We supply machine builders, who fit our equipment into their own assembly and test machines. They keep asking for a compact six-axis robot arm for small parts, and I want us to build about 1,200 a year. It should reach 600 mm from its turning axis to the wrist centre and carry 3 kg at the flange, tool included, centred up to 50 mm ahead of the flange and 50 mm off its axis. Every joint should manage 400°/s, the base should turn 150° each way, and the wrist should fold to within 200 mm of the shoulder joint. Repeatability should be ±0.03 mm. Keep the shoulder and upper arm under 220 mm wide, and the arm with its tool under 32 kg.

It stands upright, indoors and dry, on a plate with four M8 threads on a 150 mm square and two 6 mm dowels, 108 mm apart, in line with the front bolts. Customers' tools need four M4 on a 31.5 mm circle, a 12 mm centre bore and a 5 mm dowel. Run nine signal wires and four air lines at 5.9 bar through the arm to the forearm. Our controller stays in its own cabinet. It has six 200 V motor drives and some 24 V outputs, and a stop cuts them all. Nothing may drop when that happens, and the arm must still know its position after a year unpowered in a store.

Include a small air gripper for 100 g parts, with a sensor that sees the part and a lead that unplugs at the arm. Customers' own fitters must be able to change a motor on site. Aim for a build cost of about €7,000 without the controller. How it's made, and by whom, is up to you.

The designer's answer:

**Loads at full stretch**

I number the joints J1 (turning) to J6 (flange). Stretched level, the load lies 250 + 250 + 65 + 50 = 615 mm from J2: 3 × 9.81 × 0.615 = 18 N m. The links beyond J2, estimated at 11.7 kg and still to be weighed, bring the total to about 47 N m. At the wrist the lever is √(115² + 50²) = 125 mm, so J4 and J5 carry 3.7 N m, or about 4 N m with the wrist itself.

**Decisions**

1. **Two equal links.** J2 sits 100 mm ahead of J1 and 320 mm up, and 100 + 250 + 250 gives the 600 mm. At J3's −51° limit the links close to 39°, which brings the wrist to 500 × sin 19.5° = 167 mm from J2. A 320/180 split would leave it 213 mm away and miss the target.

2. **Strain wave gears.** One arc minute of backlash in a planetary gear at J2 would move the wrist 0.15 mm over 500 mm, more than twice the 0.06 mm band allowed.

3. **Motors beside the joints, driven by toothed belts.** J2's gear stack ends 83 mm from the mid-plane. An 85.5 mm motor behind it would reach 168 mm, against a limit of 110. With the motors inside the links and the J2 and J3 belts under side covers, the half-width is 99 mm.

4. **Ratios set by speed.** The motors run at 6,000 rpm. A ratio of 80 gives 450°/s on J1 and J2; 100 would give only 360. J3 has 50 × 42/30 = 70.

| Axis | Static need, N m | Gear rated / peak | Motor torque needed / rated | Brake at joint |
|---|---|---|---|---|
| J1 | none from gravity | 63 / 137 | acceleration only | none |
| J2 | 47 | 63 / 137 | 0.59 / 1.27 | 104 |
| J3 | 16 | 25 / 56 | 0.23 / 0.48 | 35 |
| J4 | 4 | 16 rated; its motor limits the joint to 5.5 / 21 | 0.17 / 0.21 at the gear input | 10.3 |
| J5 | 4 | 5.4 / 18 | 0.06 / 0.16 | 10.5 |
| J6 | 1.5 | 3.5 / 8.3 | 0.03 / 0.16 | 8 |

   J2 needs the size 25 gear, since the size 20 used at J3 is rated at 25 N m. Only J4's motor figure includes gear losses, about 0.09 N m, and J4 has the least motor in hand. Its input therefore has gap seals, not rubbing lips. J4's brake takes 14.5 mm between motor plate and pulley, where a shorter elbow would leave 8.5, so the elbow runs 6 mm further back.

5. **J2, J3 and J5 held from both sides.** Each turns on two thin ball bearings between cheeks. On J2 they are 94.5 mm apart, so J1's peak torque loads each with 137 / 0.0945 = 1.45 kN. J1 and J6 can be held from one side only and get crossed roller bearings; J4's gear unit contains its own. The gear housings pass their torque by screw friction: twelve M4 at 4 kN, μ 0.15 and 48.5 mm give 350 N m at J2. On J5's end cap two M4 give 37 N m against a peak of 18, and a dowel backs them.

6. **The J6 motor stays in the forearm.** It drives a belt, a mitre gear pair on the J5 axis and a small gear behind the flange. A 56.5 mm motor in the wrist would push the load out to 179 mm and J5 to 5.3 N m, before the wrist's own weight, against 5.4 rated.

7. **Cast aluminium links.** The upper arm milled from solid needs a block of about 355 × 116 × 170 mm, or 19 kg, most of it chips. That works against the cost aim at 1,200 a year. Iron castings would weigh 2.7 times as much and load J2 further. Gravity die casting in A356 allows sand cores, which the hollow links need.

8. **One harness inside.** It passes J1 in a 21 mm tube, J4 in an 18 mm tube, and J2 and J3 through hollow plates with a 43 mm bore. Free lengths of 340 mm at J1 and 395 mm at J4 keep the twist to about 500° per metre.

9. **Position memory.** Battery-backed absolute encoders draw 6 × 30 µA. A 2.4 Ah cell lasts 13,300 h, or 18 months.

**How each family is made**

- Base, shoulder, upper arm, elbow, forearm: A356, parted on the mid-plane with 1.1° draft, 1 mm of stock on machined faces, then milled and painted.
- Eight covers: moulded ABS with recessed screws.
- Hubs, housings, spacers, shafts: turned C45, blackened; bearing journals on the input shafts are ground. The visible J1 ring and tool flange are stainless 303, left bare.
- Wrist body: milled 6061, since four of its sides carry seats.
- Motor plates and panels: laser-cut steel, or aluminium for the two panels on elbow and forearm. Slots let each motor slide ±1.5 mm to tension its belt.
- Wrist nose, bearing cartridges and trunnion: turned aluminium.
- Tool adapter, block and shelf: 6061, turned or milled, then anodised. Gripper fingers: milled acetal.
- Bought: motors, brakes, gears, belts, pulleys, bearings, seals, connectors, gripper and its valve, sensor and junction box.

**Building it, and getting back in**

1. Build J1 into the base: circular spline, then hub with bearing and flexspline, ring on top. The input unit with its wave generator enters last, from below.
2. Bolt on the shoulder through the top cover's opening and three holes in its roof, which are then plugged.
3. Slide the upper arm between the cheeks and pin it with the spline housing and arm plate. Their journals enter the bearings by hand, so no press force crosses the balls. Add the gear. Repeat for the elbow.
4. Fit the J4 unit and forearm; build the wrist on the bench and pin it into the fork.
5. Fit each motor on its plate as its joint is built up, not at the end, then loop on and tension the belt. J4's belt is hung on its gear first, and the motor's pulley is pushed into it.
6. Draw in the tested harness, plug it up (J4's brake with long pliers), close the covers, calibrate and add the tool.

**Check against the brief**

- Reach: met, 600 mm.
- Payload: met on static torque at every axis; to be tested in motion.
- Speed: met by the motors, 450°/s at the slowest joints. That turns the size 25 gears at 6,000 rpm, where greased ones are usually limited to about 5,600, or 420°/s; their maker's limit must be confirmed and set in the controller.
- Base turn: met, ±170°.
- Folding: met, 167 mm.
- Repeatability: to be tested.
- Width: met, 198 mm over the covers.
- Mass: met at the specified 27.9 kg with tool and box; to be weighed.
- Plate and tool patterns: met.
- Wires and air: met in number; the hoses' rating for 5.9 bar in the warm arm is still to be confirmed. Two outlets take 4 mm tube and two take 3 mm. The gripper and its sensor use the 3 mm pair and six of the nine wires.
- Nothing drops: met for the arm itself, with brakes on J2 to J6. Without those on J4 and J6, a bent wrist or an off-centre tool would swing: the load turns them with up to 4 and 1.5 N m, and the brakes hold 0.16 × 50 × 67/52 = 10.3 and 0.16 × 50 = 8 N m. The brakes of J4 to J6 share one 24 V output and open together, so the wrist must be held when they are released by hand. The brakes act through the belts, so a broken belt also releases its joint; the manual has the belts renewed at half the life that their maker states. A gripped part stays held only if the gripper's air valve, which is not part of the arm, keeps its position without power, so we supply a two-coil valve in the arm's box, which stays as last switched; it isn't in the model's parts yet and must be added. It feeds the two lowest air inlets on the base, and its air must stay on during a stop.
- Position after a year: met by calculation with a fresh cell; its 18 months cover all unpowered time together.
- Dry indoor use: met. The covers have no gaskets.
- Gripper: 11 N of grip at μ 0.2 on two fingers holds 4.4 N, against 1 N for a 100 g part at rest. Swung at full stretch and 450°/s, the part pulls outward with 0.1 × 7.85² × 0.769 = 4.7 N and slips; at 400°/s it pulls 3.7 N, before weight and braking. Finger pads with more grip, or a lower speed with parts, must be settled before release, then tested.
- Part sensor: not met. It looks forward 15.5 mm below the fingers' centre line, so it may miss parts that don't hang down that far. Its beam must be aimed at the part through notches in the fingertips, or the empty fingers will trip it. Still to be worked out, on real parts, are a seat that tilts the sensor up by about 30°, the size of the notches, and a sensor with a fine enough spot, since the fingers open to only 4.6 mm.
- Sensor lead: met, it unplugs at a box on the elbow.
- Motor change: met, but J2 to J6 must be propped first, since their brakes come out with the motors, and the joint is calibrated again afterwards. J4's brake is unplugged once its motor is drawn back. J1's motor leaves through the bottom, so the arm must first come off its plate.
- Cost: not costed; the parts list must still be priced against the €7,000. Castings, laser-cut plates and one 50 W motor type for three axes serve it; the brakes on J4 and J6 and the gripper's valve add to it.

Trade-offs, of which the first three stay open:

- The J1 stop is steel on steel, with no cushion. Whether its M8 and M10 screws survive a hit at full speed and payload must be worked out, and a cushion added if they don't.
- The harness is a wearing part, and a few encoder branches bend tightly. Those need wider bends, and the harness a life test at full twist. Changing the J4 belt means drawing the forearm's cables back through their tube.
- The tool's outside lines twist hard over the full J4 and wrist ranges. Narrower ranges for use with these lines have to be found and set in the controller.
- With the junction box fitted, the controller must hold J3 below +210°.
- The upper arm's barrel may hide a shrinkage void, so the first castings are to be sectioned.
- Several gear pilots fit within 0.01 mm and must be finished to gauge.

I haven't yet drawn the sensor's new beam path into the model below. Like the grip on swung parts, it holds up the release.

design.py (build123d, millimetres) builds the pieces and their assembly, and ends with product, the parts list, where each made piece names the folder of its shop programs. Its other words: bodies: what moves as one, the first standing still; joins: how the copies of a body hold; joints: a tree, each at 0 in the pose drawn; couples: gears, screws, belts and cables; order: each copy with the way it comes from, and how far; show: about six seconds of the product at work; stands: false if it is held, hung or bolted down; mounted: what a wall, door or bench holds; yearly: how many are made in a year; spec: the ratings, loads, sizes and flows of such a product; drives: what moves each axis; tools: tool points with their payload; harnesses: wires and cables with their ends, holds and runs, cut to length; tolerances: datums, sizes and fits that matter, by piece. Part 1 of 6:

FILE: design.py
"""Compact six-axis robot arm: 600 mm reach, 3 kg payload, 28 kg, with a small air gripper.

Every link has its own frame: x forward, y to the robot's left, z up.
The J2 and J3 belts run under the right covers, the harness under the left ones.
"""
import functools
import math
from collections import defaultdict, namedtuple
from contextlib import contextmanager

from build123d import *


# ---------------------------------------------------------------- axes
J2_AT = (100, 320)
UPPER_ARM, FOREARM, WRIST = 250, 250, 65
POSE = {"J1": -9, "J2": 18.5, "J3": -1, "J4": 17, "J5": -47, "J6": -25}
RANGE = {"J1": (-170, 170), "J2": (-160, 65), "J3": (-51, 225), "J4": (-200, 200), "J5": (-135, 135), "J6": (-360, 360)}

# ---------------------------------------------------------------- shop sizes
DRAFT = math.tan(math.radians(1.1))
STOCK = 1  # on cast faces that are machined
FIT = 0.04  # off the diameter of a pilot
WIDE_FIT = 0.1  # off the diameter of a large pilot
GEAR_FIT = 0.01  # H6/h5 on the pilots that centre a strain wave gear
JOURNAL_FIT, PRESS_FIT = 0.006, 0.03  # on the diameter of an input shaft in its bearings (k5 to m5), and of a tube in its hub
PUSH_FIT = 0.01  # g5 on the journals that pin a joint: they go into their inner rings by hand, and no press force crosses the balls
NIP = 0.02  # by which a ring and its shim stand proud of their journal
RIB, SEALING_RIB = 0.2, 0.35  # a side, by which a rubber bush and a sealing plug are larger than their holes
LEAD, SHORT_LEAD = 0.5, 0.3  # lead-in chamfers
MARK_W = 4.4  # the origin notches
PITCH = {2: 0.4, 2.5: 0.45, 3: 0.5, 4: 0.7, 5: 0.8, 6: 1, 8: 1.25, 10: 1.5}
CLEAR = {2: 2.4, 2.5: 2.9, 3: 3.4, 4: 4.5, 5: 5.5, 6: 6.6, 8: 9}
HEAD = {2: 3.8, 2.5: 4.5, 3: 5.5, 4: 7, 5: 8.5, 6: 10, 8: 13, 10: 16}  # ISO 4762
KEY = {2: 1.5, 2.5: 2, 3: 2.5, 4: 3, 5: 4, 6: 5, 8: 6, 10: 8}
WASHERS = {4: (9, 4.3, 0.8), 8: (16, 8.4, 1.6)}  # ISO 7089: outside, bore, thickness
SLOT_TRAVEL, SLOT_ROOM = 1.5, 2  # how far a motor plate slides each way, and the room left round plate and motor

# ---------------------------------------------------------------- sketches and features
# A side is a way of looking at a piece; a level counts outward along it.
Side = namedtuple("Side", "name plane way")
TOP, BOTTOM = Side("top", Plane.XY, 1), Side("bottom", Plane.XY, -1)
RIGHT, LEFT = Side("right", Plane.XZ, 1), Side("left", Plane.XZ, -1)
FRONT, REAR = Side("front", Plane.YZ, 1), Side("rear", Plane.YZ, -1)
CENTRE = (0, 0)
CUT, KEEP = Mode.SUBTRACT, Mode.INTERSECT

# Machined features. A flat clears its shape above its level; bores and holes start at their level.
Flat = namedtuple("Flat", "name side level shape height", defaults=[4])
Contour = namedtuple("Contour", "name side level shape height")
Bore = namedtuple("Bore", "name side level at d depth fit lead", defaults=[False, LEAD])
SealLead = namedtuple("SealLead", "name side level at d depth angle", defaults=[30])  # the cone by which an O-ring enters a bore
Holes = namedtuple("Holes", "name side level points d depth kind through", defaults=["drill", False])
# A turned piece: where it starts, then (diameter, end) steps outside and inside, and (diameter, start, end) grooves outside and in the bore.
Turned = namedtuple("Turned", "start outside inside grooves cuts bore_grooves lead", defaults=[(), (), (), (), LEAD])
# A flat piece: outline, thickness, cut-outs, and holes that are drilled afterwards.
Plate = namedtuple("Plate", "shape t windows cuts", defaults=[(), ()])


def plane_at(side, level, at=CENTRE, turn=0):
    """The plane at a level of a side, its z pointing outward."""
    p, a = side.plane, math.radians(turn)
    origin = p.origin + p.x_dir * at[0] + p.y_dir * at[1] + p.z_dir * (side.way * level)
    return Plane(origin, p.x_dir * math.cos(a) + p.y_dir * math.sin(a), p.z_dir * side.way)


def polar(r, angle, at=CENTRE):
    return at[0] + r * math.cos(math.radians(angle)), at[1] + r * math.sin(math.radians(angle))


def bearing_to(a, b):
    return math.degrees(math.atan2(b[1] - a[1], b[0] - a[0]))


def bolt_circle(pcd, count, start=0, at=CENTRE):
    return [polar(pcd / 2, start + 360 * k / count, at) for k in range(count)]


def four(u, v, at=CENTRE):
    return [(at[0] + a * u, at[1] + b * v) for a, b in ((1, 1), (-1, 1), (-1, -1), (1, -1))]


# A shape is a chain of circles (u, v, radius) joined by tangents, counter-clockwise; a negative radius is a hollow.
def disc(d, at=CENTRE):
    return [(*at, d / 2)]


def oblong(u0, u1, v0, v1, r):
    return [(u1 - r, v1 - r, r), (u0 + r, v1 - r, r), (u0 + r, v0 + r, r), (u1 - r, v0 + r, r)]


def pad(width, height, r, at=CENTRE):
    return oblong(at[0] - width / 2, at[0] + width / 2, at[1] - height / 2, at[1] + height / 2, r)


def slot(a, b, width):
    return [(*a, width / 2), (*b, width / 2)]


def moved(shape, at, turn=0):
    return [(*polar(math.hypot(u, v), bearing_to(CENTRE, (u, v)) + turn, at), *rest) for u, v, *rest in shape]


def both_v(half):
    """A half above the u axis, followed by its mirror image."""
    return half + [(u, -v, r) for u, v, r in reversed(half) if v]


def both_u(half):
    return half + [(-u, v, r) for u, v, r in reversed(half) if u]


def rounded(corners):
    """The shape of a polygon whose corners (u, v, radius) are filleted."""
    shape = []
    for a, b, c in zip(corners[-1:] + corners, corners, corners[1:] + corners[:1]):
        way = bearing_to(a, b)
        bend = (bearing_to(b, c) - way + 180) % 360 - 180
        r = math.copysign(b[2], bend)
        shape.append((*polar(r / math.cos(math.radians(bend / 2)), way + bend / 2 + 90, b), r))
    return shape


def arcs(shape, inset=0):
    """Centre, signed radius, first normal and sweep of each arc of a shape that is shrunk by inset."""
    if len(shape) == 1:
        return [(shape[0][:2], shape[0][2] - inset, 0, 360)]
    normals = [bearing_to(a, b) - math.degrees(math.acos((a[2] - b[2]) / math.dist(a[:2], b[:2])))
               for a, b in zip(shape, shape[1:] + shape[:1])]
    result = []
    for (u, v, r), first, last in zip(shape, normals[-1:] + normals, normals):
        sweep = (last - first) % 360 if r > 0 else -((first - last) % 360)
        radius = max(r - inset, 0.4) if r > 0 else min(r - inset, -0.4)
        shift = (r - inset - radius) / math.cos(math.radians(sweep / 2))
        result.append((polar(shift, first + sweep / 2, (u, v)), radius, first, sweep))
    return result


def section(side, level, shape, inset=0):
    """The sketch of a shape at a level."""
    runs = [[polar(r, first + sweep * k / 2, at) for k in range(3)] for at, r, first, sweep in arcs(shape, inset)]
    if len(shape) == 1:
        edges = [Edge.make_circle(shape[0][2] - inset, Plane((*shape[0][:2], 0)))]
    else:
        edges = [edge for run, following in zip(runs, runs[1:] + runs[:1])
                 for edge in (Edge.make_three_point_arc(*run), Edge.make_line(run[2], following[0]))]
    return Face(Wire(edges)).moved(side.plane.offset(side.way * level).location)


def prism(side, shape, low, high, inset=0, mode=Mode.ADD):
    extrude(section(side, low, shape, inset), amount=high - low, dir=side.plane.z_dir * side.way, mode=mode)


def tapered(side, shape, *levels, mode=Mode.ADD):
    """A loft of one shape through (level, inset) pairs."""
    loft([section(side, level, shape, inset) for level, inset in levels], ruled=True, mode=mode)


def boss(side, shape, low, high, inset=0, mode=Mode.ADD):
    """True to the shape at its top, with draft toward its root."""
    tapered(side, shape, (low, inset - (high - low) * DRAFT), (high, inset), mode=mode)


def recess(side, shape, low, high, inset=0, mode=CUT):
    """True to the shape at its mouth, with draft toward its floor."""
    tapered(side, shape, (low, inset + (high - low) * DRAFT), (high, inset), mode=mode)


def drafted(shape, half, mode=Mode.ADD):
    """A side profile with draft both ways from the parting at y = 0."""
    tapered(RIGHT, shape, (-half, 0), (0, -half * DRAFT), (half, 0), mode=mode)


def spun(points, side=TOP, at=CENTRE, mode=Mode.ADD):
    """A revolve of (radius, level) points."""
    plane = plane_at(side, 0, at)
    profile = Face(Wire.make_polygon([plane.origin + plane.x_dir * r + plane.z_dir * z for r, z in points]))
    revolve(profile, axis=Axis(plane.origin, plane.z_dir), mode=mode)


def sleeve(outer, inner, low, high, mode=Mode.ADD):
    spun([(inner / 2, low), (outer / 2, low), (outer / 2, high), (inner / 2, high)], mode=mode)


def hexagon(flats, low, high, mode=Mode.ADD):
    corners = [(*p, low) for p in bolt_circle(flats / math.cos(math.pi / 6), 6)]
    extrude(Face(Wire.make_polygon(corners)), amount=high - low, dir=(0, 0, 1), mode=mode)


def tap_drill(d):
    return 6.8 if d == 8 else round(d - PITCH[d], 2)


def drill_depth(holes):
    """How deep the drill's full diameter goes."""
    if holes.kind == "tap":
        return holes.depth + (0.5 if holes.through else 2.5 * PITCH[holes.d])
    return holes.depth + (0.5 if holes.through else 1 if holes.kind == "ream" else 0)


def hole_profile(cut):
    r = cut.d / 2
    if isinstance(cut, Bore):
        mouth = [(r + cut.lead, 0), (r, -cut.lead)] if cut.fit else [(r, 0)]
        return [(0, 0), *mouth, (r, -cut.depth), (0, -cut.depth)]
    if isinstance(cut, SealLead):
        return [(0, 0), (r + cut.depth * math.tan(math.radians(cut.angle)), 0), (r, -cut.depth), (0, -cut.depth)]
    if cut.kind == "sink":
        return [(0, 0), (r, 0), (0, -r)]
    if cut.through or cut.kind == "flat":
        return [(0, 0), (r, 0), (r, -cut.depth), (0, -cut.depth)]
    core, deep = {"tap": tap_drill, "ream": lambda d: d - 0.2, "drill": float}[cut.kind](cut.d) / 2, drill_depth(cut)
    step = [(core, -cut.depth), (core, -deep)] if core < r else []
    return [(0, 0), (r, 0), (r, -cut.depth), *step, (0, -deep - core * math.tan(math.radians(20)))]


def machine(cuts):
    """Cuts the machined features: flats and contours one by one, then all bores and holes."""
    holes = []
    for cut in cuts:
        if isinstance(cut, Flat):
            prism(cut.side, cut.shape, cut.level, cut.level + cut.height, mode=CUT)
        elif isinstance(cut, Contour):
            waste = section(cut.side, cut.level, disc(400)) - section(cut.side, cut.level, cut.shape)
            extrude(waste, amount=cut.height, dir=cut.side.plane.z_dir * cut.side.way, mode=CUT)
        else:
            hole = Solid.revolve(Face(Wire.make_polygon([(r, 0, z) for r, z in hole_profile(cut)])), 360, Axis.Z)
            points = cut.points if isinstance(cut, Holes) else [cut.at]
            holes += [hole.moved(plane_at(cut.side, cut.level, p).location) for p in points]
    if holes:
        add(holes, mode=CUT)


def turned_profile(piece):
    """The (radius, level) outline of a turned piece, its outer corners chamfered."""
    def stairs(steps):
        starts = [piece.start] + [end for _, end in steps]
        return [(d / 2, z) for (d, end), start in zip(steps, starts) for z in (start, end)]

    corners = stairs(piece.outside) + stairs(piece.inside or [(0, piece.outside[-1][1])])[::-1]
    points = []
    for a, b, c in zip(corners[-1:] + corners, corners, corners[1:] + corners[:1]):
        shortest = min(math.dist(a, b), math.dist(b, c))
        outer = (b[0] - a[0]) * (c[1] - b[1]) > (b[1] - a[1]) * (c[0] - b[0])
        if outer and shortest < 0.35:  # a step too low for a shoulder becomes a cone
            points.append(polar(0.8, bearing_to(b, max(a, c, key=lambda p: math.dist(p, b))), b))
        elif outer and b[0] and shortest > 0.85:
            size = piece.lead if shortest > 2.4 else SHORT_LEAD
            points += [polar(size, bearing_to(b, a), b), polar(size, bearing_to(b, c), b)]
        else:
            points.append(b)
    return [(round(r, 3), round(z, 3)) for r, z in points]


def turned(piece):
    with BuildPart() as part:
        spun(turned_profile(piece))
        for d, low, high in piece.grooves:
            sleeve(d + 6, d, low, high, mode=CUT)
        for d, low, high in piece.bore_grooves:
            prism(TOP, disc(d), low, high, mode=CUT)
        machine(piece.cuts)
    return part.part


def plate(piece):
    with BuildPart() as part:
        prism(TOP, piece.shape, 0, piece.t)
        for window in piece.windows:
            prism(TOP, window, 0, piece.t, mode=CUT)
        machine(piece.cuts)
    return part.part


def grown(shape, by):
    return [(*at, r) for at, r, _, _ in arcs(shape, -by)]


def barrel(r, flat, corner):
    """A circle with two flats along u."""
    u = math.sqrt((r - corner + 0.02) ** 2 - (flat - corner) ** 2)
    v = flat - corner
    return [(0, 0, r), (u, v, corner), (-u, v, corner), (0, 0, r), (-u, -v, corner), (u, -v, corner)]


def origin_mark(side, level, a, b):
    """One half of a notch across a joint; the halves line up at the joint's zero."""
    return Flat("origin mark", side, level, slot(a, b, MARK_W), 8)


# ---------------------------------------------------------------- bought drive parts
# Strain wave cup sets; z = 0 is the circular spline's seat, and the cup hangs below it.
Gear = namedtuple("Gear", "od width pcd count screw teeth_d cup boss boss_t bore boss_pcd boss_count boss_screw boss_turn dowels spigot", defaults=[0, (), 0])
GEAR_25 = Gear(85, 10, 75, 16, 4, 63.5, 24, 46, 3, 24, 35, 8, 6)
GEAR_20 = Gear(70, 7.5, 62, 16, 3, 50.8, 21.5, 34, 3, 16, 24, 8, 5, dowels=bolt_circle(27, 2, 22.5))
GEAR_14 = Gear(50, 6, 44, 6, 2.5, 35.6, 17.5, 23, 2.4, 11, 17, 6, 4, boss_turn=30, dowels=[polar(9, 120), polar(9, 240)], spigot=2)
GEAR_11 = Gear(40, 5, 35, 6, 2.5, 27.9, 17.2, 17.5, 2, 7, 12.5, 6, 2.5)
CUP_DOWEL_D, CUP_DOWEL_L = 3, 8
DOWEL_POSITION, DOWEL_FLOAT = 0.02, 0.15  # a dowel's position zone from its pilot, and its room each way in a cup's radial slot
Generator = namedtuple("Generator", "gear shaft hub low high nose set_screw set_length set_at recess", defaults=[0])
J1_GENERATOR = Generator(GEAR_25, 30, 40, 0, 14.5, 15, 3, 4, 12.2)
J2_GENERATOR = Generator(GEAR_25, 14, 22, 0, 13.5, 14.5, 3, 4, 11.2)
J3_GENERATOR = Generator(GEAR_20, 14, 22, -2.5, 11, 12, 3, 4, 8.7)
J5_GENERATOR = Generator(GEAR_14, 6, 22, -5, 1.3, 3.2, 3, 8, -2.5, recess=18)  # the end cap's bearing boss reaches into its cam
J6_GENERATOR = Generator(GEAR_11, 5, 13, -5, 4.7, 5, 3, 4, -3)
# Hollow unit of size 17 for J4; z = 0 is its flange's seat.
UNIT_OD, UNIT_FLANGE, UNIT_BODY, UNIT_DEPTH, UNIT_TOP, UNIT_OUT = 84, 7, 64, 28.5, 18, 22
UNIT_OUTPUT_D, UNIT_SHAFT, UNIT_BORE, UNIT_INPUT_D, UNIT_INPUT_END = 54, 25, 21, 32, 37.5
UNIT_SCREWS, UNIT_OUTPUT_SCREWS = bolt_circle(74, 12, 15), bolt_circle(40, 12, 15)

Motor = namedtuple("Motor", "square corner length cap pilot pilot_t pcd holes screw shaft shaft_length sockets", defaults=[True])
MOTOR_400 = Motor(60, 8, 85.5, 26, 50, 3, 70, 4, 5, 14, 30)
MOTOR_150 = Motor(40, 4, 80.5, 20, 30, 2.5, 46, 2, 4, 8, 29, sockets=False)  # its leads leave by the end face
MOTOR_50 = Motor(40, 4, 56.5, 20, 30, 2.5, 46, 2, 4, 8, 25)
SOCKET_PITCH, SOCKET_FROM_END = 14, 10  # power and encoder sockets in the encoder cap
SHAFT_FLAT = 0.5
Brake = namedtuple("Brake", "name od length pcd screw seat shaft")
LARGE_BRAKE, SMALL_BRAKE, WRIST_BRAKE = Brake("Large", 62, 14.5, 56, 3, 8.5, 14), Brake("Small", 40, 14, 35, 2.5, 9.5, 8), Brake("Wrist", 39, 14, 35, 2.5, 9.5, 8)

Tooth = namedtuple("Tooth", "pitch back land depth root tip")
HTD_3M, GT2 = Tooth(3, 0.8, 0.38, 1.15, 0.9, 0.5), Tooth(2, 0.4, 0.25, 0.75, 0.55, 0.3)
Stage = namedtuple("Stage", "tooth width pulley_width motor_teeth gear_teeth belt_teeth")
STAGES = {"J1": Stage(HTD_3M, 9, 12, 48, 48, 108), "J2": Stage(HTD_3M, 9, 12, 48, 48, 123), "J3": Stage(HTD_3M, 9, 12, 30, 42, 144),
          "J4": Stage(GT2, 6, 8, 52, 67, 108), "J5": Stage(GT2, 4, 6, 29, 38, 143), "J6": Stage(GT2, 4, 6, 29, 29, 138)}


def pitch_radius(tooth, teeth):
    return teeth * tooth.pitch / (2 * math.pi)


def centres(stage):
    """The distance between the pulleys at which the belt is taut."""
    r1, r2 = pitch_radius(stage.tooth, stage.gear_teeth), pitch_radius(stage.tooth, stage.motor_teeth)
    distance, lean = 0, 0
    for _ in range(8):
        distance = (stage.belt_teeth * stage.tooth.pitch - math.pi * (r1 + r2) - 2 * lean * (r1 - r2)) / (2 * math.cos(lean))
        lean = math.asin((r1 - r2) / distance)
    return distance


# Each motor lies in this direction from its reducer
BELT_WAY = {"J1": 163, "J2": 219.5, "J3": 268.5, "J4": 270, "J5": 191, "J6": 169}
J3_AT, J5_AT = (0, UPPER_ARM), (FOREARM, 0)
GEAR_AT = {"J1": CENTRE, "J2": J2_AT, "J3": J3_AT, "J4": CENTRE, "J5": J5_AT, "J6": J5_AT}
MOTOR_AT = {joint: polar(centres(stage), BELT_WAY[joint], GEAR_AT[joint]) for joint, stage in STAGES.items()}

Bearing = namedtuple("Bearing", "bore od width")
J1_BEARING, J6_BEARING = Bearing(80, 120, 16), Bearing(25, 41, 8)  # crossed rollers
J2_BEARING, J3_BEARING, SUPPORT_BEARING, J5_BEARING = Bearing(80, 100, 10), Bearing(60, 78, 10), Bearing(50, 65, 7), Bearing(40, 50, 6)
B_6806, B_6901, B_686, B_695 = Bearing(30, 42, 7), Bearing(12, 24, 6), Bearing(6, 13, 5), Bearing(5, 13, 4)
B_MR95, B_MR63 = Bearing(5, 9, 3), Bearing(3, 6, 2.5)
# DIN 471 circlips by their shaft, and flat-wire retaining rings without lugs by their bore
Ring = namedtuple("Ring", "t groove width gap lug lug_width hole", defaults=[0, 0, 0])
CIRCLIPS = {12: Ring(1, 11.5, 1.8, 3.3, 3.3, 3.4, 1.7), 5: Ring(0.6, 4.8, 1.1, 0.8, 2.5, 1.7, 1)}
BORE_RINGS = {24: Ring(0.5, 24.7, 1.7, 3), 13: Ring(0.5, 13.6, 1.2, 2.5)}
GROOVE_PLAY = 0.1  # a groove is so much wider than its ring
J1_SEAL, TUBE_SEAL, INPUT_SEAL = Bearing(30, 42, 4), Bearing(24, 32, 4), Bearing(12, 22, 4)
WAVE_WASHER_T = 0.5  # as fitted; 1 when free
O_RING, O_GROOVE_DEPTH, O_GROOVE_WIDTH = 1.5, 1.15, 2  # squeezed 23%
# Laminated shims are peeled until each bearing is just nipped: bore, outside diameter.
SHIM_T = 0.5
SHIMS = {"J1 inner shim": (80, 92), "J1 outer shim": (112, 120), "Arm plate shim": (50, 55), "J5 shim": (40, 43), "J6 shim": (36, 41), "J6 inner shim": (25, 30)}


def tight_seat(bearing):
    """The bore for a pressed outer ring."""
    return bearing.od - max(0.01, round(0.0004 * bearing.od, 2))


def journal(bearing):
    """The shaft for a pressed inner ring."""
    return bearing.bore + JOURNAL_FIT


def circlip_groove(bearing, at):
    """The groove just beyond a bearing that starts at a level."""
    ring, face = CIRCLIPS[bearing.bore], at + bearing.width
    return ring.groove, face - GROOVE_PLAY, face + ring.t


def bore_ring_groove(bearing, at):
    """The groove just before it."""
    ring = BORE_RINGS[bearing.od]
    return ring.groove, at - ring.t, at + GROOVE_PLAY


def cup_room(gear):
    """The bore round a flexspline; also the inside diameter of the O-rings on the circular spline."""
    return round(gear.teeth_d + 2.4)


def spline_holes(gear):
    return bolt_circle(gear.pcd, gear.count)


def boss_holes(gear):
    return bolt_circle(gear.boss_pcd, gear.boss_count, gear.boss_turn)


def motor_holes(motor):
    return bolt_circle(motor.pcd, motor.holes, 45)


def brake_holes(brake):
    return bolt_circle(brake.pcd, 3)


# ---------------------------------------------------------------- base
FOOT, FOOT_T, FOOT_CORNER, FOOT_SPOT = 180, 16, 15, 14
FOOT_HOLES = four(75, 75)  # for M8 bolts
FOOT_DOWELS = [(75, 54), (75, -54)]
COLUMN_D, COLUMN_BORE, COLUMN_TOP, RING_TOP = 160, 146, 169, 187
BOX_REAR, BOX_HALF, BOX_WALL, BOX_FLOOR = 157, 65, 5, 3
BOX_SIDE = rounded([(-BOX_REAR - STOCK, BOX_FLOOR - STOCK, 0.5), (-30, BOX_FLOOR - STOCK, 1), (-30, 166, 1), (-90, 166, 30), (-BOX_REAR - STOCK, 151, 0.5)])
BOX_END = rounded(both_u([(BOX_HALF, -40, 6), (BOX_HALF, 118, 12), (55.5, 144, 12), (50, 180, 6)]))
BOX_OPENING = rounded(both_u([(50, 9, 3), (57, 17, 3), (57, 118, 5), (51, 137, 3), (38, 137, 2), (34, 145, 2)]))
BOLT_SCALLOP = [(-75, 34, 2.5), (-79.5, 19, 3), (-70.5, 19, 3)]
PAD_SHAPE, PAD_FACE, PAD_HOLES = oblong(-48, 48, 145, 163, 1.5), 77, [(-38, 154), (0, 154), (38, 154)]
PAD_BOSS, PAD_BOSS_FACE = oblong(-9, 9, 130, 165, 3), 59  # keeps the middle pad holes out of the gear room
RING_SCREWS, RING_LIP = bolt_circle(143, 8, 22.5), 111
J1_STOP_R = 72.5
RING_STOPS = bolt_circle(2 * J1_STOP_R, 4, 225)  # the first is used; the others narrow the range
J1_BEARING_AT, J1_SEAT, DECK_TOP, DECK_UNDER = 166, 146, 138, 125
J1_FLANGE_PILOT, J1_FLANGE_SCREWS = 64, bolt_circle(95, 4, 45)
SHELF = rounded([(-124, -70, 2), (-45, -70, 2), (-45, -34, 5), (-74, -34, 4), (-74, -8, 5), (-124, -8, 5)])  # carries the J1 motor
SHELF_UNDER, SHELF_TOP, J1_PULLEY_TOP = 95, 102.5, 109.5
CAP_AT, CAP_D, CAP_HEAD, CAP_SEAT = (-90, -17), 14, 17, 165.5
CAP_BOSS = [(*CAP_AT, 15), (CAP_AT[0] + 13.5, 0, 2), (CAP_AT[0] - 13.5, 0, 2)]  # runs on to the parting
J1_PLATE_SCREWS = [(-114, -17), (-102, -38)]
BRACKET_SCREWS = [(-52, -40), (-64, -40)]
BASE_COVER_SHAPE = [(0, 0, 82), (-58, 72, -10), (-149, 56, 6), (-149, -56, 6), (-58, -72, -10)]
BASE_COVER_SCREWS = [polar(77, a) for a in (30, 110, 250, 330)] + [(-138, 57), (-138, -57)]
PANEL_SCREWS = [(43, 145), (-43, 145), (59, 10), (-59, 10)]
PANEL_BOSS_L = 16  # the lower two run into the bosses of the bottom cover
BASE_CUTS = [
    Flat("mounting face", BOTTOM, 0, pad(FOOT + 24, FOOT + 24, 14)),
    Flat("cover recess", BOTTOM, -BOX_FLOOR, grown(BASE_COVER_SHAPE, 0.5), BOX_FLOOR + 1),
    Flat("underside of the box", BOTTOM, -BOX_FLOOR, oblong(-175, -FOOT / 2 - 2, -80, 80, 7), BOX_FLOOR + 1),
    *[Flat("lifting notch", BOTTOM, -2, pad(30, 30, 7, (0, y))) for y in (FOOT / 2 - 5, 5 - FOOT / 2)],
    Flat("motor plate seat", BOTTOM, -SHELF_UNDER, oblong(-136, -33, -52, 4, 10.5), 2),
    Flat("seal flange seat", BOTTOM, -DECK_UNDER, disc(106), 2),
    SealLead("O-ring lead-in", BOTTOM, -DECK_UNDER, CENTRE, J1_FLANGE_PILOT, 2),
    Holes("cover screws", BOTTOM, -BOX_FLOOR, BASE_COVER_SCREWS, 3, 7, "tap"),
    Holes("plate screws", BOTTOM, -SHELF_UNDER, J1_PLATE_SCREWS + BRACKET_SCREWS, 4, 9, "tap", True),
    Holes("seal flange screws", BOTTOM, -DECK_UNDER, J1_FLANGE_SCREWS, 4, DECK_TOP - DECK_UNDER, "tap", True),
    Holes("foot bolts", BOTTOM, 0, FOOT_HOLES, 11, FOOT_T + 1, through=True),
    Holes("foot dowels", BOTTOM, 0, FOOT_DOWELS, 6, FOOT_T + 1, "ream", True),
    Flat("ring seat", TOP, COLUMN_TOP, disc(COLUMN_D + 10)),
    Bore("throat", TOP, COLUMN_TOP, CENTRE, RING_LIP, 13),
    Bore("bearing register", TOP, COLUMN_TOP, CENTRE, J1_BEARING.od, COLUMN_TOP - J1_BEARING_AT, True),
    Bore("spline register", TOP, DECK_TOP, CENTRE, GEAR_25.od + GEAR_FIT, DECK_TOP - J1_SEAT + GEAR_25.width, True),
    Bore("seal flange pilot", TOP, J1_SEAT - GEAR_25.width, CENTRE, J1_FLANGE_PILOT, 12, True),
    Flat("cap seat", TOP, CAP_SEAT, disc(CAP_HEAD + 3, CAP_AT), 3),
    Holes("bolt seats", TOP, FOOT_SPOT + 3, FOOT_HOLES, 19, 3, "flat"),
    Holes("ring screws", TOP, COLUMN_TOP, RING_SCREWS, 6, 11, "tap"),
    Holes("spline screws", TOP, J1_SEAT - GEAR_25.width, spline_holes(GEAR_25), 4, 11, "tap", True),
    Holes("tool access", TOP, CAP_SEAT, [CAP_AT], CAP_D, CAP_SEAT - SHELF_TOP, "flat"),
    Holes("tension screw", BOTTOM, -SHELF_UNDER, [CAP_AT], CLEAR[4] + 2 * SLOT_TRAVEL, 9, through=True),
    Holes("panel screws", REAR, BOX_REAR, PANEL_SCREWS, 4, 8.5, "tap"),
    *[Flat("side pad", TOP, 143, pad(130, 24, 11, (0, way * (PAD_FACE + 12))), 30) for way in (1, -1)],
    *[Holes("pad holes", side, PAD_FACE, PAD_HOLES, 8, 9, "tap") for side in (LEFT, RIGHT)],
]

PANEL_T = 3
SUB_PLATE_AT, SUB_PLATE_D = (15, 56), 96
SUB_PLATE_SCREWS = bolt_circle(88, 4, 30, SUB_PLATE_AT)
GLANDS = [polar(19.5, a, SUB_PLATE_AT) for a in (0, 180)]  # M25
GLAND_THREAD, MC_CABLE_D = 25, 14
AIR_UNIONS = [(-48, 40 + 19 * k) for k in range(4)]  # M12 bulkhead unions for 4 mm tube
RELEASE_AT, USER_SOCKET_AT, BLANK_AT = (-37, 22), (-26, 122), (21, 122)
BLANK_SCREWS = bolt_circle(49, 2, 0, BLANK_AT)
D_SUB_CUT, D_SUB_PITCH = (19.6, 11.2), 25  # shell size E, nine pins
CONNECTOR_PLATE = Plate(
    rounded(both_u([(64, 4, 3), (64, 118, 10), (55, 143, 10), (53.5, 151, 3)])), PANEL_T,
    [disc(78, SUB_PLATE_AT), disc(16.2, RELEASE_AT), pad(38, 14, 2, BLANK_AT), pad(*D_SUB_CUT, 2, USER_SOCKET_AT),
     *[disc(12.2, p) for p in AIR_UNIONS], *[disc(CLEAR[4], p) for p in PANEL_SCREWS]],
    [Holes("screws", TOP, PANEL_T, SUB_PLATE_SCREWS + BLANK_SCREWS + bolt_circle(D_SUB_PITCH, 2, 0, USER_SOCKET_AT), 3, PANEL_T, "tap", True)])
EARTH_HOLES = [(SUB_PLATE_AT[0] + 12 * k, 31) for k in range(-2, 3)]
EARTH_TOWARD = (SUB_PLATE_AT[0], 33)  # where the terminals on these holes point
SUB_PLATE = Plate(disc(SUB_PLATE_D, SUB_PLATE_AT), PANEL_T, [*[disc(GLAND_THREAD + 0.3, p) for p in GLANDS], *[disc(CLEAR[3], p) for p in SUB_PLATE_SCREWS]],
                  [Holes("earth holes", TOP, PANEL_T, EARTH_HOLES, 3, PANEL_T, "tap", True)])
BLANK_PLATE = Plate(pad(57, 24, 3, BLANK_AT), PANEL_T, [disc(CLEAR[3], p) for p in BLANK_SCREWS])
BASE_COVER_T = 2.5
BASE_COVER = Plate(BASE_COVER_SHAPE, BASE_COVER_T, [], [
    Holes("screws", TOP, BASE_COVER_T, BASE_COVER_SCREWS, CLEAR[3], BASE_COVER_T, through=True),
    Holes("countersinks", TOP, BASE_COVER_T, BASE_COVER_SCREWS, 6.72, 0, "sink")])
# The base's cable bracket: its foot, then the leg with a tongue for the tie
BRACKET_T, BRACKET_BEND, BRACKET_X, BRACKET_Y, BRACKET_DROP = 2, 2, (-70, -46), (-22, -52), 57
BRACKET_TONGUE, TONGUE_W, BASE_EARTH = 18, 8, (-58, -27)
CLINCH_HOLE = 5.4  # for a self-clinching nut M4

# ---------------------------------------------------------------- shoulder
CHEEK_IN, CHEEK_OUT, CHEEK_WALL, COVER_H, COVER_WALL = 61, 85, 3.5, 14, 2
SHOULDER_COVER_GATE, ARM_COVER_GATE, FOREARM_COVER_GATE = (8, 199.5), (0, 61.5), (64.5, 18)  # under each cover's rim
GATE_POCKET_D, GATE_POCKET_DEPTH = 9, 0.6  # in the casting, for the gate's vestige
PULLEY_AT = 84  # inner face of the J2 and J3 pulleys
LOBES = [(*J2_AT, 57.5), (6, 350.5, -39.2), (24, 268, 45), (8, 249, 49.5), (38, 256, 41), (110, 224, -37)]
LOBE_TURN = 40  # the two upper cover screws lie square to this line
SHOULDER_SCREWS = [(*polar(51, LOBE_TURN + a, J2_AT), LOBE_TURN + a) for a in (90, 270)] + [(-21.5, 278.5, 133), (31, 212, 302)]
NECK_D, NECK_UNDER, SPIGOT_D, HUB_TOP, HUB_PILOT = 127, 188, 96, 182, 28
SHOULDER_HALF, SHOULDER_UNDER, SHOULDER_FLOOR, WELL_FLOOR, WELL_D, ROOF = 67, 198, 204, 195, 112, 285.5
SHOULDER_SIDE = rounded([(-79.5, SHOULDER_UNDER, 2), (64.5, SHOULDER_UNDER, 2), (64.5, 259.5, 34), (38, ROOF, 6), (2, ROOF, 3), (-8, 303.5, 0.5), (-79.5, 251, 0.5)])
SHOULDER_PLAN = rounded(both_v([(80, 47, 3), (58, 69, 3), (-56, 69, 3), (-86, 20, 3)]))
SHOULDER_ROOM = rounded([(-75, SHOULDER_FLOOR, 3), (60, SHOULDER_FLOOR, 3), (60, 258, 30), (36, 281, 3), (-1, 281, 5), (-26, 324, 3), (-75, 288, 3)])
SHOULDER_ROOM_PLAN = rounded([(70, -45, 3), (70, 45, 3), (53, 62, 3), (-54, 62, 6), (-82, 17, 3), (-82, -17, 3), (-57, -57, 6), (58, -57, 3)])
HUB_SCREWS, HUB_DOWEL = [polar(29, a) for a in (0, 60, 140, 180, 220, 300)], polar(29, 270)
HUB_SPOT, HUB_SPOT_D = WELL_FLOOR - STOCK, 17  # spot faces for the hub screws' washers
ACCESS_HOLES, ACCESS_HEAD = [p for p in HUB_SCREWS if p[0] > 0], 19  # they pass the spot facer, the washer and the key
SHOULDER_STOP = polar(80.5, 45)  # an M10 head, whose flank meets that of the screw in the ring
# The upper arm meets these buffers just past each end of its range, before any casting or cover
BUFFER_D, BUFFER_H, BUFFER_STUD = 12, 8, 4
J2_BUFFERS = [(FRONT, 64.5, [(30, 241), (-30, 241)]), (TOP, ROOF, [(29, 40), (29, -40)])]
SLOPE = Side("slope", Plane((-8, 0, 302), (-72, 0, -53), (-53, 0, 72)), 1)  # seat of the top cover
TOP_COVER_SCREWS = [(16, 59, 90), (16, -59, 270), (81, 0, 0)]
J2_FLOOR, J2_WALL, J2_SEAT, J2_PLATE_SEAT, J2_PILOT = 68, 70, 57, 64, 90
J2_FLANGE = barrel(53.2, 46.2, 6.5)
J2_FLANGE_SCREWS = [polar(48.5, middle + 18 * k - 45) for middle in (0, 180) for k in range(6)]
ARM_PLATE_PILOT, ARM_PLATE_D, ARM_PLATE_SCREWS = 56, 76, bolt_circle(66, 5)
J2_PLATE_SHAPE = rounded(both_v([(45, 8, 5), (28, 30, 5), (-26, 30, 5), (-44, 14, 5)]))
J2_PLATE_SCREWS = [(38, 0), (-37, 8), (-37, -8)]
CABLE_PLATE_SCREWS = [(0, 14), (0, -14)]
SHOULDER_TIE_AT, SHOULDER_TIE_TURN, SHOULDER_TIE_SEAT = (30, 266), 45, 73
TRAY_SCREWS = [(-50, 47), (-50, -47)]
J2_BRAKE_HOLE, J3_BRAKE_HOLE, LEAD_HOLE = (-4, 211), (-33.5, 106.5), 6.5
SHOULDER_CUTS = [
    Flat("hub seat", BOTTOM, -HUB_TOP, disc(SPIGOT_D + 14)),
    Contour("spigot", BOTTOM, -NECK_UNDER, disc(SPIGOT_D), NECK_UNDER - HUB_TOP),
    Bore("hub pilot", BOTTOM, -HUB_TOP, CENTRE, HUB_PILOT, WELL_FLOOR - HUB_TOP + 1, True),
    Flat("front slot", BOTTOM, -230, slot((62, 0), (72, 0), 17), 230 - NECK_UNDER),
    Flat("stop seat", BOTTOM, -SHOULDER_UNDER - 0.5, disc(HEAD[10] + 1, SHOULDER_STOP), 2),
    Holes("hub screws", BOTTOM, -HUB_TOP, HUB_SCREWS, CLEAR[8], WELL_FLOOR - HUB_TOP, through=True),
    Holes("hub dowel", BOTTOM, -HUB_TOP, [HUB_DOWEL], 5, WELL_FLOOR - HUB_TOP, "ream", True),
    Holes("stop screw", BOTTOM, -SHOULDER_UNDER - 0.5, [SHOULDER_STOP], 10, 18.5, "tap"),
    Holes("tray screws", BOTTOM, 1 - SHOULDER_UNDER, TRAY_SCREWS, 4, 7, "tap", True),
    *[Flat("cap seat", TOP, ROOF, disc(ACCESS_HEAD + 1, p), 3) for p in ACCESS_HOLES],
    Holes("tool access", TOP, ROOF, ACCESS_HOLES, HUB_SPOT_D, 8, "flat"),
    Holes("hub screw seats", TOP, WELL_FLOOR, HUB_SCREWS, HUB_SPOT_D, WELL_FLOOR - HUB_SPOT, "flat"),
    *[cut for side, level, points in J2_BUFFERS for cut in (
        Holes("buffer seats", side, level + 2, points, BUFFER_D + 1, 2, "flat"),
        Holes("buffer studs", side, level, points, 4, 5.5, "tap", True))],
    origin_mark(FRONT, 52.5, (0, 191), (0, 203)),
    *[origin_mark(FRONT, J2_AT[0] + 56.5, (way * 59, J2_AT[1]), (way * 66, J2_AT[1])) for way in (1, -1)],
    Flat("top cover seat", SLOPE, 0, oblong(-2, 102, -80, 80, 10.5)),
    Holes("top cover screws", SLOPE, 0, [p[:2] for p in TOP_COVER_SCREWS], 4, 8, "tap"),
    *[cut for side in (LEFT, RIGHT) for cut in (
        Flat("cover rim", side, CHEEK_OUT, grown(LOBES, 4), 2),
        Flat("gate pocket", side, CHEEK_OUT - GATE_POCKET_DEPTH, disc(GATE_POCKET_D, SHOULDER_COVER_GATE), 2),
        Holes("cover screws", side, CHEEK_OUT, [p[:2] for p in SHOULDER_SCREWS], 4, 8.5, "tap"),
        Holes("user holes", side, SHOULDER_HALF, [(-50, 213), (-50, 253)], 4, 10, "tap", True))],
    Flat("spline housing seat", RIGHT, J2_WALL, moved(J2_FLANGE, J2_AT, LOBE_TURN), 2),
    Flat("motor plate seat", RIGHT, J2_PLATE_SEAT, moved(grown(J2_PLATE_SHAPE, SLOT_ROOM), MOTOR_AT["J2"]), CHEEK_OUT - J2_PLATE_SEAT),
    Bore("spline housing pilot", RIGHT, J2_WALL, J2_AT, J2_PILOT, 10, True),
    Holes("spline housing screws", RIGHT, J2_WALL, moved(J2_FLANGE_SCREWS, J2_AT, LOBE_TURN), 4, J2_WALL - CHEEK_IN, "tap", True),
    Holes("motor plate screws", RIGHT, J2_PLATE_SEAT, moved(J2_PLATE_SCREWS, MOTOR_AT["J2"]), 4, 7, "tap", True),
    Holes("brake leads", RIGHT, J2_FLOOR, [J2_BRAKE_HOLE], LEAD_HOLE, 11, through=True),
    Flat("arm plate seat", LEFT, J2_WALL, disc(ARM_PLATE_D + 8, J2_AT), 2),
    Bore("arm plate pilot", LEFT, J2_WALL, J2_AT, ARM_PLATE_PILOT, 10, True),
    Holes("arm plate screws", LEFT, J2_WALL, moved(ARM_PLATE_SCREWS, J2_AT, LOBE_TURN), 4, J2_WALL - CHEEK_IN, "tap", True),
    Holes("cable plate screws", LEFT, SHOULDER_TIE_SEAT, moved(CABLE_PLATE_SCREWS, SHOULDER_TIE_AT, SHOULDER_TIE_TURN), 4, 7, "tap"),
]
TOP_COVER_PLAN = both_v([(89, 30, 3), (61, SHOULDER_HALF, 6), (0, SHOULDER_HALF, 3)])
TOP_COVER_SIDE = rounded([(-8, -6, 3), (100, -6, 3), (100, 13.5, 3), (49, 16.5, 12), (14, 10.5, 8), (-8, -0.5, 0.5)])
TOP_COVER_LEAN, TOP_COVER_H = 53 / 72, 18  # its rear walls stand upright on the sloping seat

# ---------------------------------------------------------------- upper arm
BARREL_HALF, FORK_HALF, FORK_ROOT, SCOOP_R = 59.5, 68, 130, 67.5
SCOOPS = (37, -40)  # lean of the front and rear scoops, whose axes pass through J3
ARM_BARREL = [(0, 0, 57), (42, 100, 6), (-42, 100, 6)]
ARM_SIDE = both_u([(11.5, 98.5, 37), (245.3, 212, -200), (*J3_AT, 48)])
ARM_SCREWS = [(42.5, UPPER_ARM, 0), (-42.5, UPPER_ARM, 180), (42.5, 130, 0), (-42.5, 130, 180)]
ARM_WALL, J2_WEB = 5, 21
J3_FLOOR, J3_WALL, J3_SEAT, J3_PLATE_SEAT, J3_PILOT = 74, 77, 59.5, 65.5, 75
J3_FLANGE = barrel(44.2, 38.3, 6.5)
J3_FLANGE_SCREWS = [polar(40.7, middle + 18 * k - 45) for middle in (0, 180) for k in range(6)]
SMALL_PLATE_SHAPE = rounded(both_v([(31.5, 5, 3), (20, 20, 5), (-20, 20, 5), (-31.5, 5, 3)]))
SMALL_PLATE_SCREWS, WRIST_PLATE_SCREWS = [(25, 0), (-25, 0)], [(26, 0), (-26, 0)]
J3_RIB, J3_RIB_FACE = oblong(-9, 8.5, 128, 201, 3), 61  # the elbow's stop screws meet it
ARM_WINDOW = oblong(-17, 15, 70, 112, 12)
ARM_TIE_AT, ARM_TIE_SEAT = (0, 150), 77
ARM_EARTH, ARM_EARTH_SEAT = (27, 160), 79
ARM_SEAMS = [rounded([(way * 51, 55, 0.5), (way * 63, 55 - way * 12, 2), (way * 63, 55 + way * 12, 2)]) for way in (1, -1)]
BUMPERS = [(75, 106), (-75, 106)]
BUMPER_D, BUMPER_HEAD, BUMPER_SEAT = 4, 8, 48
J2_BOSS_AT = J2_SEAT - GEAR_25.cup
UPPER_ARM_CUTS = [
    *[cut for side in (LEFT, RIGHT) for cut in (
        Flat("cover rim", side, CHEEK_OUT, grown(ARM_SIDE, 4), 2),
        Flat("gate pocket", side, CHEEK_OUT - GATE_POCKET_DEPTH, disc(GATE_POCKET_D, ARM_COVER_GATE), 2),
        Holes("cover screws", side, CHEEK_OUT, [p[:2] for p in ARM_SCREWS], 4, 8.5, "tap"),
        Holes("J2 stop holes", side, BARREL_HALF, [(41, 62), (-41, 62)], 8, 7, "tap", True))],
    Bore("J2 bearing seat", RIGHT, BARREL_HALF, CENTRE, tight_seat(J2_BEARING), BARREL_HALF - J2_BOSS_AT - 1, True),
    Bore("flexspline seat", RIGHT, J2_BOSS_AT + 1, CENTRE, J2_BEARING.od - 6, 1),
    Bore("spacer pilot", RIGHT, J2_BOSS_AT, CENTRE, GEAR_25.bore, J2_BOSS_AT - J2_WEB + 1, True),
    Flat("spline housing seat", RIGHT, J3_WALL, moved(J3_FLANGE, J3_AT, 90), 2),
    Bore("spline housing pilot", RIGHT, J3_WALL, J3_AT, J3_PILOT, 10, True),
    Flat("motor plate seat", RIGHT, J3_PLATE_SEAT, moved(grown(SMALL_PLATE_SHAPE, SLOT_ROOM), MOTOR_AT["J3"]), CHEEK_OUT - J3_PLATE_SEAT),
    Holes("flexspline screws", RIGHT, J2_BOSS_AT, boss_holes(GEAR_25), 6, J2_BOSS_AT - J2_WEB, "tap", True),
    Holes("spline housing screws", RIGHT, J3_WALL, moved(J3_FLANGE_SCREWS, J3_AT, 90), 3, J3_WALL - FORK_HALF, "tap", True),
    Holes("motor plate screws", RIGHT, J3_PLATE_SEAT, moved(SMALL_PLATE_SCREWS, MOTOR_AT["J3"]), 4, 7.5, "tap", True),
    Holes("brake leads", RIGHT, J3_PLATE_SEAT + STOCK, [J3_BRAKE_HOLE], LEAD_HOLE, 9, through=True),
    Bore("support bearing seat", LEFT, BARREL_HALF, CENTRE, tight_seat(SUPPORT_BEARING), SUPPORT_BEARING.width + 0.5, True),
    Bore("cable way", LEFT, BARREL_HALF - SUPPORT_BEARING.width - 0.5, CENTRE, SUPPORT_BEARING.od - 5, 6),
    Flat("arm plate seat", LEFT, J3_WALL, moved(J3_FLANGE, J3_AT, 90), 2),
    Bore("arm plate pilot", LEFT, J3_WALL, J3_AT, ARM_PLATE_PILOT, 10, True),
    Holes("arm plate screws", LEFT, J3_WALL, moved(ARM_PLATE_SCREWS, J3_AT, 90), 4, J3_WALL - FORK_HALF, "tap", True),
    Holes("cable plate screws", LEFT, ARM_TIE_SEAT, moved(CABLE_PLATE_SCREWS, ARM_TIE_AT, 90), 4, 5, "tap"),
    Holes("earth face", LEFT, ARM_EARTH_SEAT + STOCK, [ARM_EARTH], 12, STOCK, "flat"),
    Holes("earth screw", LEFT, ARM_EARTH_SEAT, [ARM_EARTH], 4, 6.5, "tap"),
    Flat("gate", BOTTOM, 57.8, pad(24, 40, 11), 2),
    Holes("bumper seats", FRONT, BUMPER_SEAT + 2, BUMPERS, BUMPER_HEAD, 2, "flat"),
    Holes("bumper holes", FRONT, BUMPER_SEAT, BUMPERS, BUMPER_D, 5, "flat"),
    *[origin_mark(FRONT, 56, (way * 55, 0), (way * 62, 0)) for way in (1, -1)],
    *[origin_mark(FRONT, 47.2, (way * 65, UPPER_ARM), (way * 72, UPPER_ARM)) for way in (1, -1)],
    *[Holes("rear holes", REAR, level, [(-75, z)], 3.5, 1.2) for level, z in ((48, 140), (45.8, 222))],
]

# ---------------------------------------------------------------- elbow
ELBOW_FRONT, ELBOW_REAR, ELBOW_UNDER, ELBOW_HALF, ELBOW_WALL = 62.5, 61, 74, 57, 3.5
ELBOW_SIDE = rounded([(-ELBOW_REAR - STOCK, -ELBOW_UNDER - STOCK, 0.5), (26, -ELBOW_UNDER - STOCK, 3), (ELBOW_FRONT + STOCK, -49, 2),
                      (ELBOW_FRONT + STOCK, 46, 2), (32, 58, 4), (-ELBOW_REAR - STOCK, 58, 0.5)])


def elbow_end(under, top):
    """The elbow's outline seen from behind."""
    return rounded(both_u([(43, -under, 5), (43, -48, 4), (ELBOW_HALF, -37, 6), (ELBOW_HALF, 42, 8), (22 - (top - 59) * 35 / 17, top, 6)]))


ELBOW_BOSS_D, ELBOW_BOSS_FACE, J3_WEB = 94, 66.5, 30
J4_SEAT, J4_BULKHEAD, J4_PLATE_SEAT = 44, 34, 8  # the J4 brake lies between the plate and the pulley
ELBOW_PAD_AT, ELBOW_PAD_TOP = (-13, 0), 60
ELBOW_PAD_SCREWS = four(12.5, 12.5, ELBOW_PAD_AT)
LAMP_AT, LAMP_SEAT = (23, -17), 58
J3_STOPS, J3_SPARE_STOPS, J3_STOP_SEAT = [polar(56, 24), polar(56, -22)], [polar(56, 42), polar(56, -40)], 58
HEAD_SCREWS = [(49, 39, 20), (-49, 39, 160), (-36, -67, 225), (36, -67, 315)]
BOTTOM_COVER_AT = (-13, 0)
BOTTOM_COVER_SCREWS = four(25, 32, BOTTOM_COVER_AT)
BRIDGE_SCREWS, BRIDGE_SEAT, BRIDGE_AT = [(22, 48), (-22, 48)], 32.5, 40  # the harness is tied to this bridge between J3 and J4
ELBOW_EARTH, ELBOW_EARTH_SEAT = (45, -22), 46
J3_BOSS_AT = J3_SEAT - GEAR_20.cup

ELBOW_CUTS = [
    *[Flat("J3 boss", side, ELBOW_BOSS_FACE, disc(ELBOW_BOSS_D + 4), 2) for side in (LEFT, RIGHT)],
    Bore("J3 bearing seat", RIGHT, ELBOW_BOSS_FACE, CENTRE, tight_seat(J3_BEARING), ELBOW_BOSS_FACE - J3_BOSS_AT - 1, True),
    Bore("flexspline seat", RIGHT, J3_BOSS_AT + 1, CENTRE, J3_BEARING.od - 6, 1),
    Bore("spacer pilot", RIGHT, J3_BOSS_AT, CENTRE, GEAR_20.bore, J3_BOSS_AT - J3_WEB + 1, True),
    Holes("flexspline screws", RIGHT, J3_BOSS_AT, boss_holes(GEAR_20), GEAR_20.boss_screw, J3_BOSS_AT - J3_WEB, "tap", True),
    Holes("flexspline dowels", RIGHT, J3_BOSS_AT, GEAR_20.dowels, CUP_DOWEL_D, CUP_DOWEL_L - GEAR_20.boss_t + 0.5, "ream"),
    Bore("support bearing seat", LEFT, ELBOW_BOSS_FACE, CENTRE, tight_seat(SUPPORT_BEARING), SUPPORT_BEARING.width + 0.5, True),
    Bore("cable way", LEFT, ELBOW_BOSS_FACE - SUPPORT_BEARING.width - 0.5, CENTRE, SUPPORT_BEARING.od - 5, 6),
    Holes("stop screws", LEFT, J3_STOP_SEAT, J3_STOPS, 8, 12, "tap"),
    Holes("spare stop holes", LEFT, J3_STOP_SEAT, J3_SPARE_STOPS, 6, 8, "tap"),
    Flat("front face", FRONT, ELBOW_FRONT, pad(130, 116, 11)),
    Bore("reducer recess", FRONT, ELBOW_FRONT, CENTRE, UNIT_OD + 1, ELBOW_FRONT - J4_SEAT),
    Bore("reducer seat", FRONT, J4_SEAT, CENTRE, UNIT_BODY + FIT, UNIT_DEPTH + 1, True),
    Holes("reducer screws", FRONT, J4_SEAT, UNIT_SCREWS, 3, 6, "tap"),
    Flat("head cover rim", REAR, ELBOW_REAR, oblong(-64, 64, -82, 66, 11)),
    *[Flat("motor plate seat", REAR, J4_PLATE_SEAT, pad(19, 26, 6.5, (y, MOTOR_AT["J4"][1] - 3)), 2) for y in (23, -23)],
    Holes("head cover screws", REAR, ELBOW_REAR, [p[:2] for p in HEAD_SCREWS], 4, 8.5, "tap"),
    Holes("motor plate screws", REAR, J4_PLATE_SEAT, moved(SMALL_PLATE_SCREWS, MOTOR_AT["J4"]), 4, 8, "tap", True),
    Holes("bridge screws", REAR, BRIDGE_SEAT, BRIDGE_SCREWS, 4, 7.5, "tap"),
    Holes("earth face", REAR, ELBOW_EARTH_SEAT + STOCK, [ELBOW_EARTH], 12, STOCK, "flat"),
    Holes("earth screw", REAR, ELBOW_EARTH_SEAT, [ELBOW_EARTH], 4, 6.5, "tap"),
    *[origin_mark(FRONT, 46, (way * 61, 0), (way * 68, 0)) for way in (1, -1)],
    origin_mark(TOP, 47, (57, 0), (65, 0)),
    Flat("user pad", TOP, ELBOW_PAD_TOP, pad(48, 48, 11, ELBOW_PAD_AT), 2),
    Flat("lamp seat", TOP, LAMP_SEAT, disc(16, LAMP_AT), 2),
    Holes("pad holes", TOP, ELBOW_PAD_TOP, ELBOW_PAD_SCREWS, 4, 7, "tap", True),
    Holes("lamp", TOP, LAMP_SEAT, [LAMP_AT], 8, 5, "tap", True),
    Flat("bottom cover seat", BOTTOM, ELBOW_UNDER, oblong(-64, 38, -52, 52, 11), 3),
    Holes("bottom cover screws", BOTTOM, ELBOW_UNDER, BOTTOM_COVER_SCREWS, 3, 5, "tap", True),
]
HEAD_H = 33
HEAD_SIDE = rounded([(-88, -7, 0.5), (83, -7, 0.5), (14, HEAD_H, 8), (-25, HEAD_H, 8), (-61, 20, 8)])
HEAD_PLAN = rounded(both_u([(70, -8, 3), (70, 9, 3), (36, 40, 3)]))
BOTTOM_COVER = Plate(pad(72, 74, 5, BOTTOM_COVER_AT), 2, [disc(CLEAR[3], p) for p in BOTTOM_COVER_SCREWS])

# ---------------------------------------------------------------- forearm
FOREARM_ROOT, ROOT_INSIDE, FOREARM_HALF, FOREARM_WALL, ROOT_R = 64, 71, 43, 3, 59.5
WRIST_GAP, GAP_END, GAP_WALL, PORT_D = 31, 180, 3.5, 48
FORK_SIDE = [(*J5_AT, 31.5), (236, 161, -130), (172, 38, 8)]
FOREARM_SIDE = [*FORK_SIDE, (121, 36, 10), (93, 43, -1.5), (87, 59, 2), (81, 56, 5), (65, 44, 2), (65, -44, 2), *both_v(FORK_SIDE)[3:]]
FOREARM_COVER_SHAPE = both_v([*FORK_SIDE, (136, 25.5, 20), (104, 59, -20), (70.5, 32.5, 6)])
FOREARM_WINDOW = both_v([(*J5_AT, 28.8), (236, 161, -132.7), (172, 38, 5), (132, 23, 20), (102, 56, -20), (ROOT_INSIDE + STOCK + 4, 31.5, 4)])
FOREARM_ROOM = rounded([(ROOT_INSIDE + STOCK, -42.5, 3), (GAP_END - GAP_WALL, -42.5, 3), (GAP_END - GAP_WALL, 42.5, 3), (120, 42.5, 5),
                        (88.5, 35.5, 1), (85, 56, 1), (80, 56, 2), (ROOT_INSIDE + STOCK, 48, 3)])
FOREARM_SCREWS = [(278, 0, 0), (238, 27.5, 90), (238, -27.5, 270), (173, 41.5, 90), (173, -41.5, 270), (68, 0, 180)]
FOREARM_COVER_H, BULGE_H, THIN_WALL = 5, 12, 1.8
BULGE_FOOT, BULGE_TOP = oblong(65.5, 177, -37, 37, 6), oblong(70, 166, -31, 31, 3)
J5_WALL, J5_SEAT, J5_PILOT, WRIST_PLATE_SEAT, WRIST_PULLEY_AT = 39, 31, GEAR_14.od + GEAR_FIT, 21, 39.5
# The J5 end cap passes its torque to the right cheek by a dowel and two M4 behind the axis; two M2.5 hold its front down
J5_REAR_SCREWS, J5_FRONT_SCREWS, J5_DOWEL = [polar(31, a) for a in (132, -132)], [polar(27.8, a) for a in (45, -45)], polar(30, 148)
J5_RIM, J5_EARS = (*CENTRE, 25.7), [(*p, 4.8) for p in J5_REAR_SCREWS]
J5_FLANGE_FRONT = [J5_EARS[1], (-12, -27.5, -4.2), J5_RIM, (*polar(26.8, -45), 3.7), J5_RIM, (*polar(26.8, 45), 3.7), J5_RIM, (-12, 27.5, -4.2), J5_EARS[0]]
J5_FLANGE, J5_FLANGE_SEAT = [*J5_FLANGE_FRONT, (*J5_DOWEL, 4.3)], [*J5_FLANGE_FRONT, (-31, 23.5, 4.8), (-31, -23.5, 4.8)]
J5_PAD = oblong(FOREARM - 31, FOREARM + 40, -40, 40, 2)
TRUNNION_WALL, TRUNNION_PILOT, TRUNNION_SCREWS = 36.5, 44, bolt_circle(52.4, 4, 45)  # in the left cheek
TRUNNION_FLANGE = [circle for ear in TRUNNION_SCREWS for circle in (J5_RIM, (*ear, 3.9))]
J4_TUBE_D, J4_TUBE_BORE = 20, 18
CHEEK_FLOOR = 38.5
FOREARM_TONGUE, FOREARM_TONGUE_FACE = (96, 2), 33  # the harness is tied to this tongue in the left window
FOREARM_EARTH = (92, -28)
SCALLOP_AT, SCALLOP_R, SCALLOP_FLOOR = (184, 0), 26, 45.5  # at the root of the fork; shallow over the motors
USER_TILT, USER_T = 12, 6
USER_FACE = Side("user face", Plane((91, 0, 40), (0, 1, 0), (math.cos(math.radians(USER_TILT)), 0, math.sin(math.radians(USER_TILT)))), 1)
RAMP = Side("ramp", Plane(USER_FACE.plane.origin, USER_FACE.plane.z_dir, USER_FACE.plane.y_dir), 1)
USER_PORTS = [(28, 4.8), (20.3, 8.8), (-20.3, 8.8), (-28, 4.8)]
USER_SCREWS, USER_D_SUB_AT = [(36, 3.2), (-36, 3.2)], (0, 8.5)
USER_OPENING = rounded(both_u([(32.5, 0.5, 1), (32.5, 7, 3), (22, 13.5, 8), (0, 15.8, 60)]))
USER_PLATE = Plate(rounded(both_u([(40, 0.2, 1), (40, 4.5, 2), (24, 15.5, 30), (0, 20.5, 55)])), USER_T, [pad(*D_SUB_CUT, 2, USER_D_SUB_AT)], [
    Holes("air ports", TOP, USER_T, USER_PORTS, 5, USER_T, "tap", True),
    Holes("socket screws", TOP, USER_T, bolt_circle(D_SUB_PITCH, 2, 0, USER_D_SUB_AT), 3, USER_T, "tap", True),
    Holes("screws", TOP, USER_T, USER_SCREWS, CLEAR[3], USER_T, through=True)])
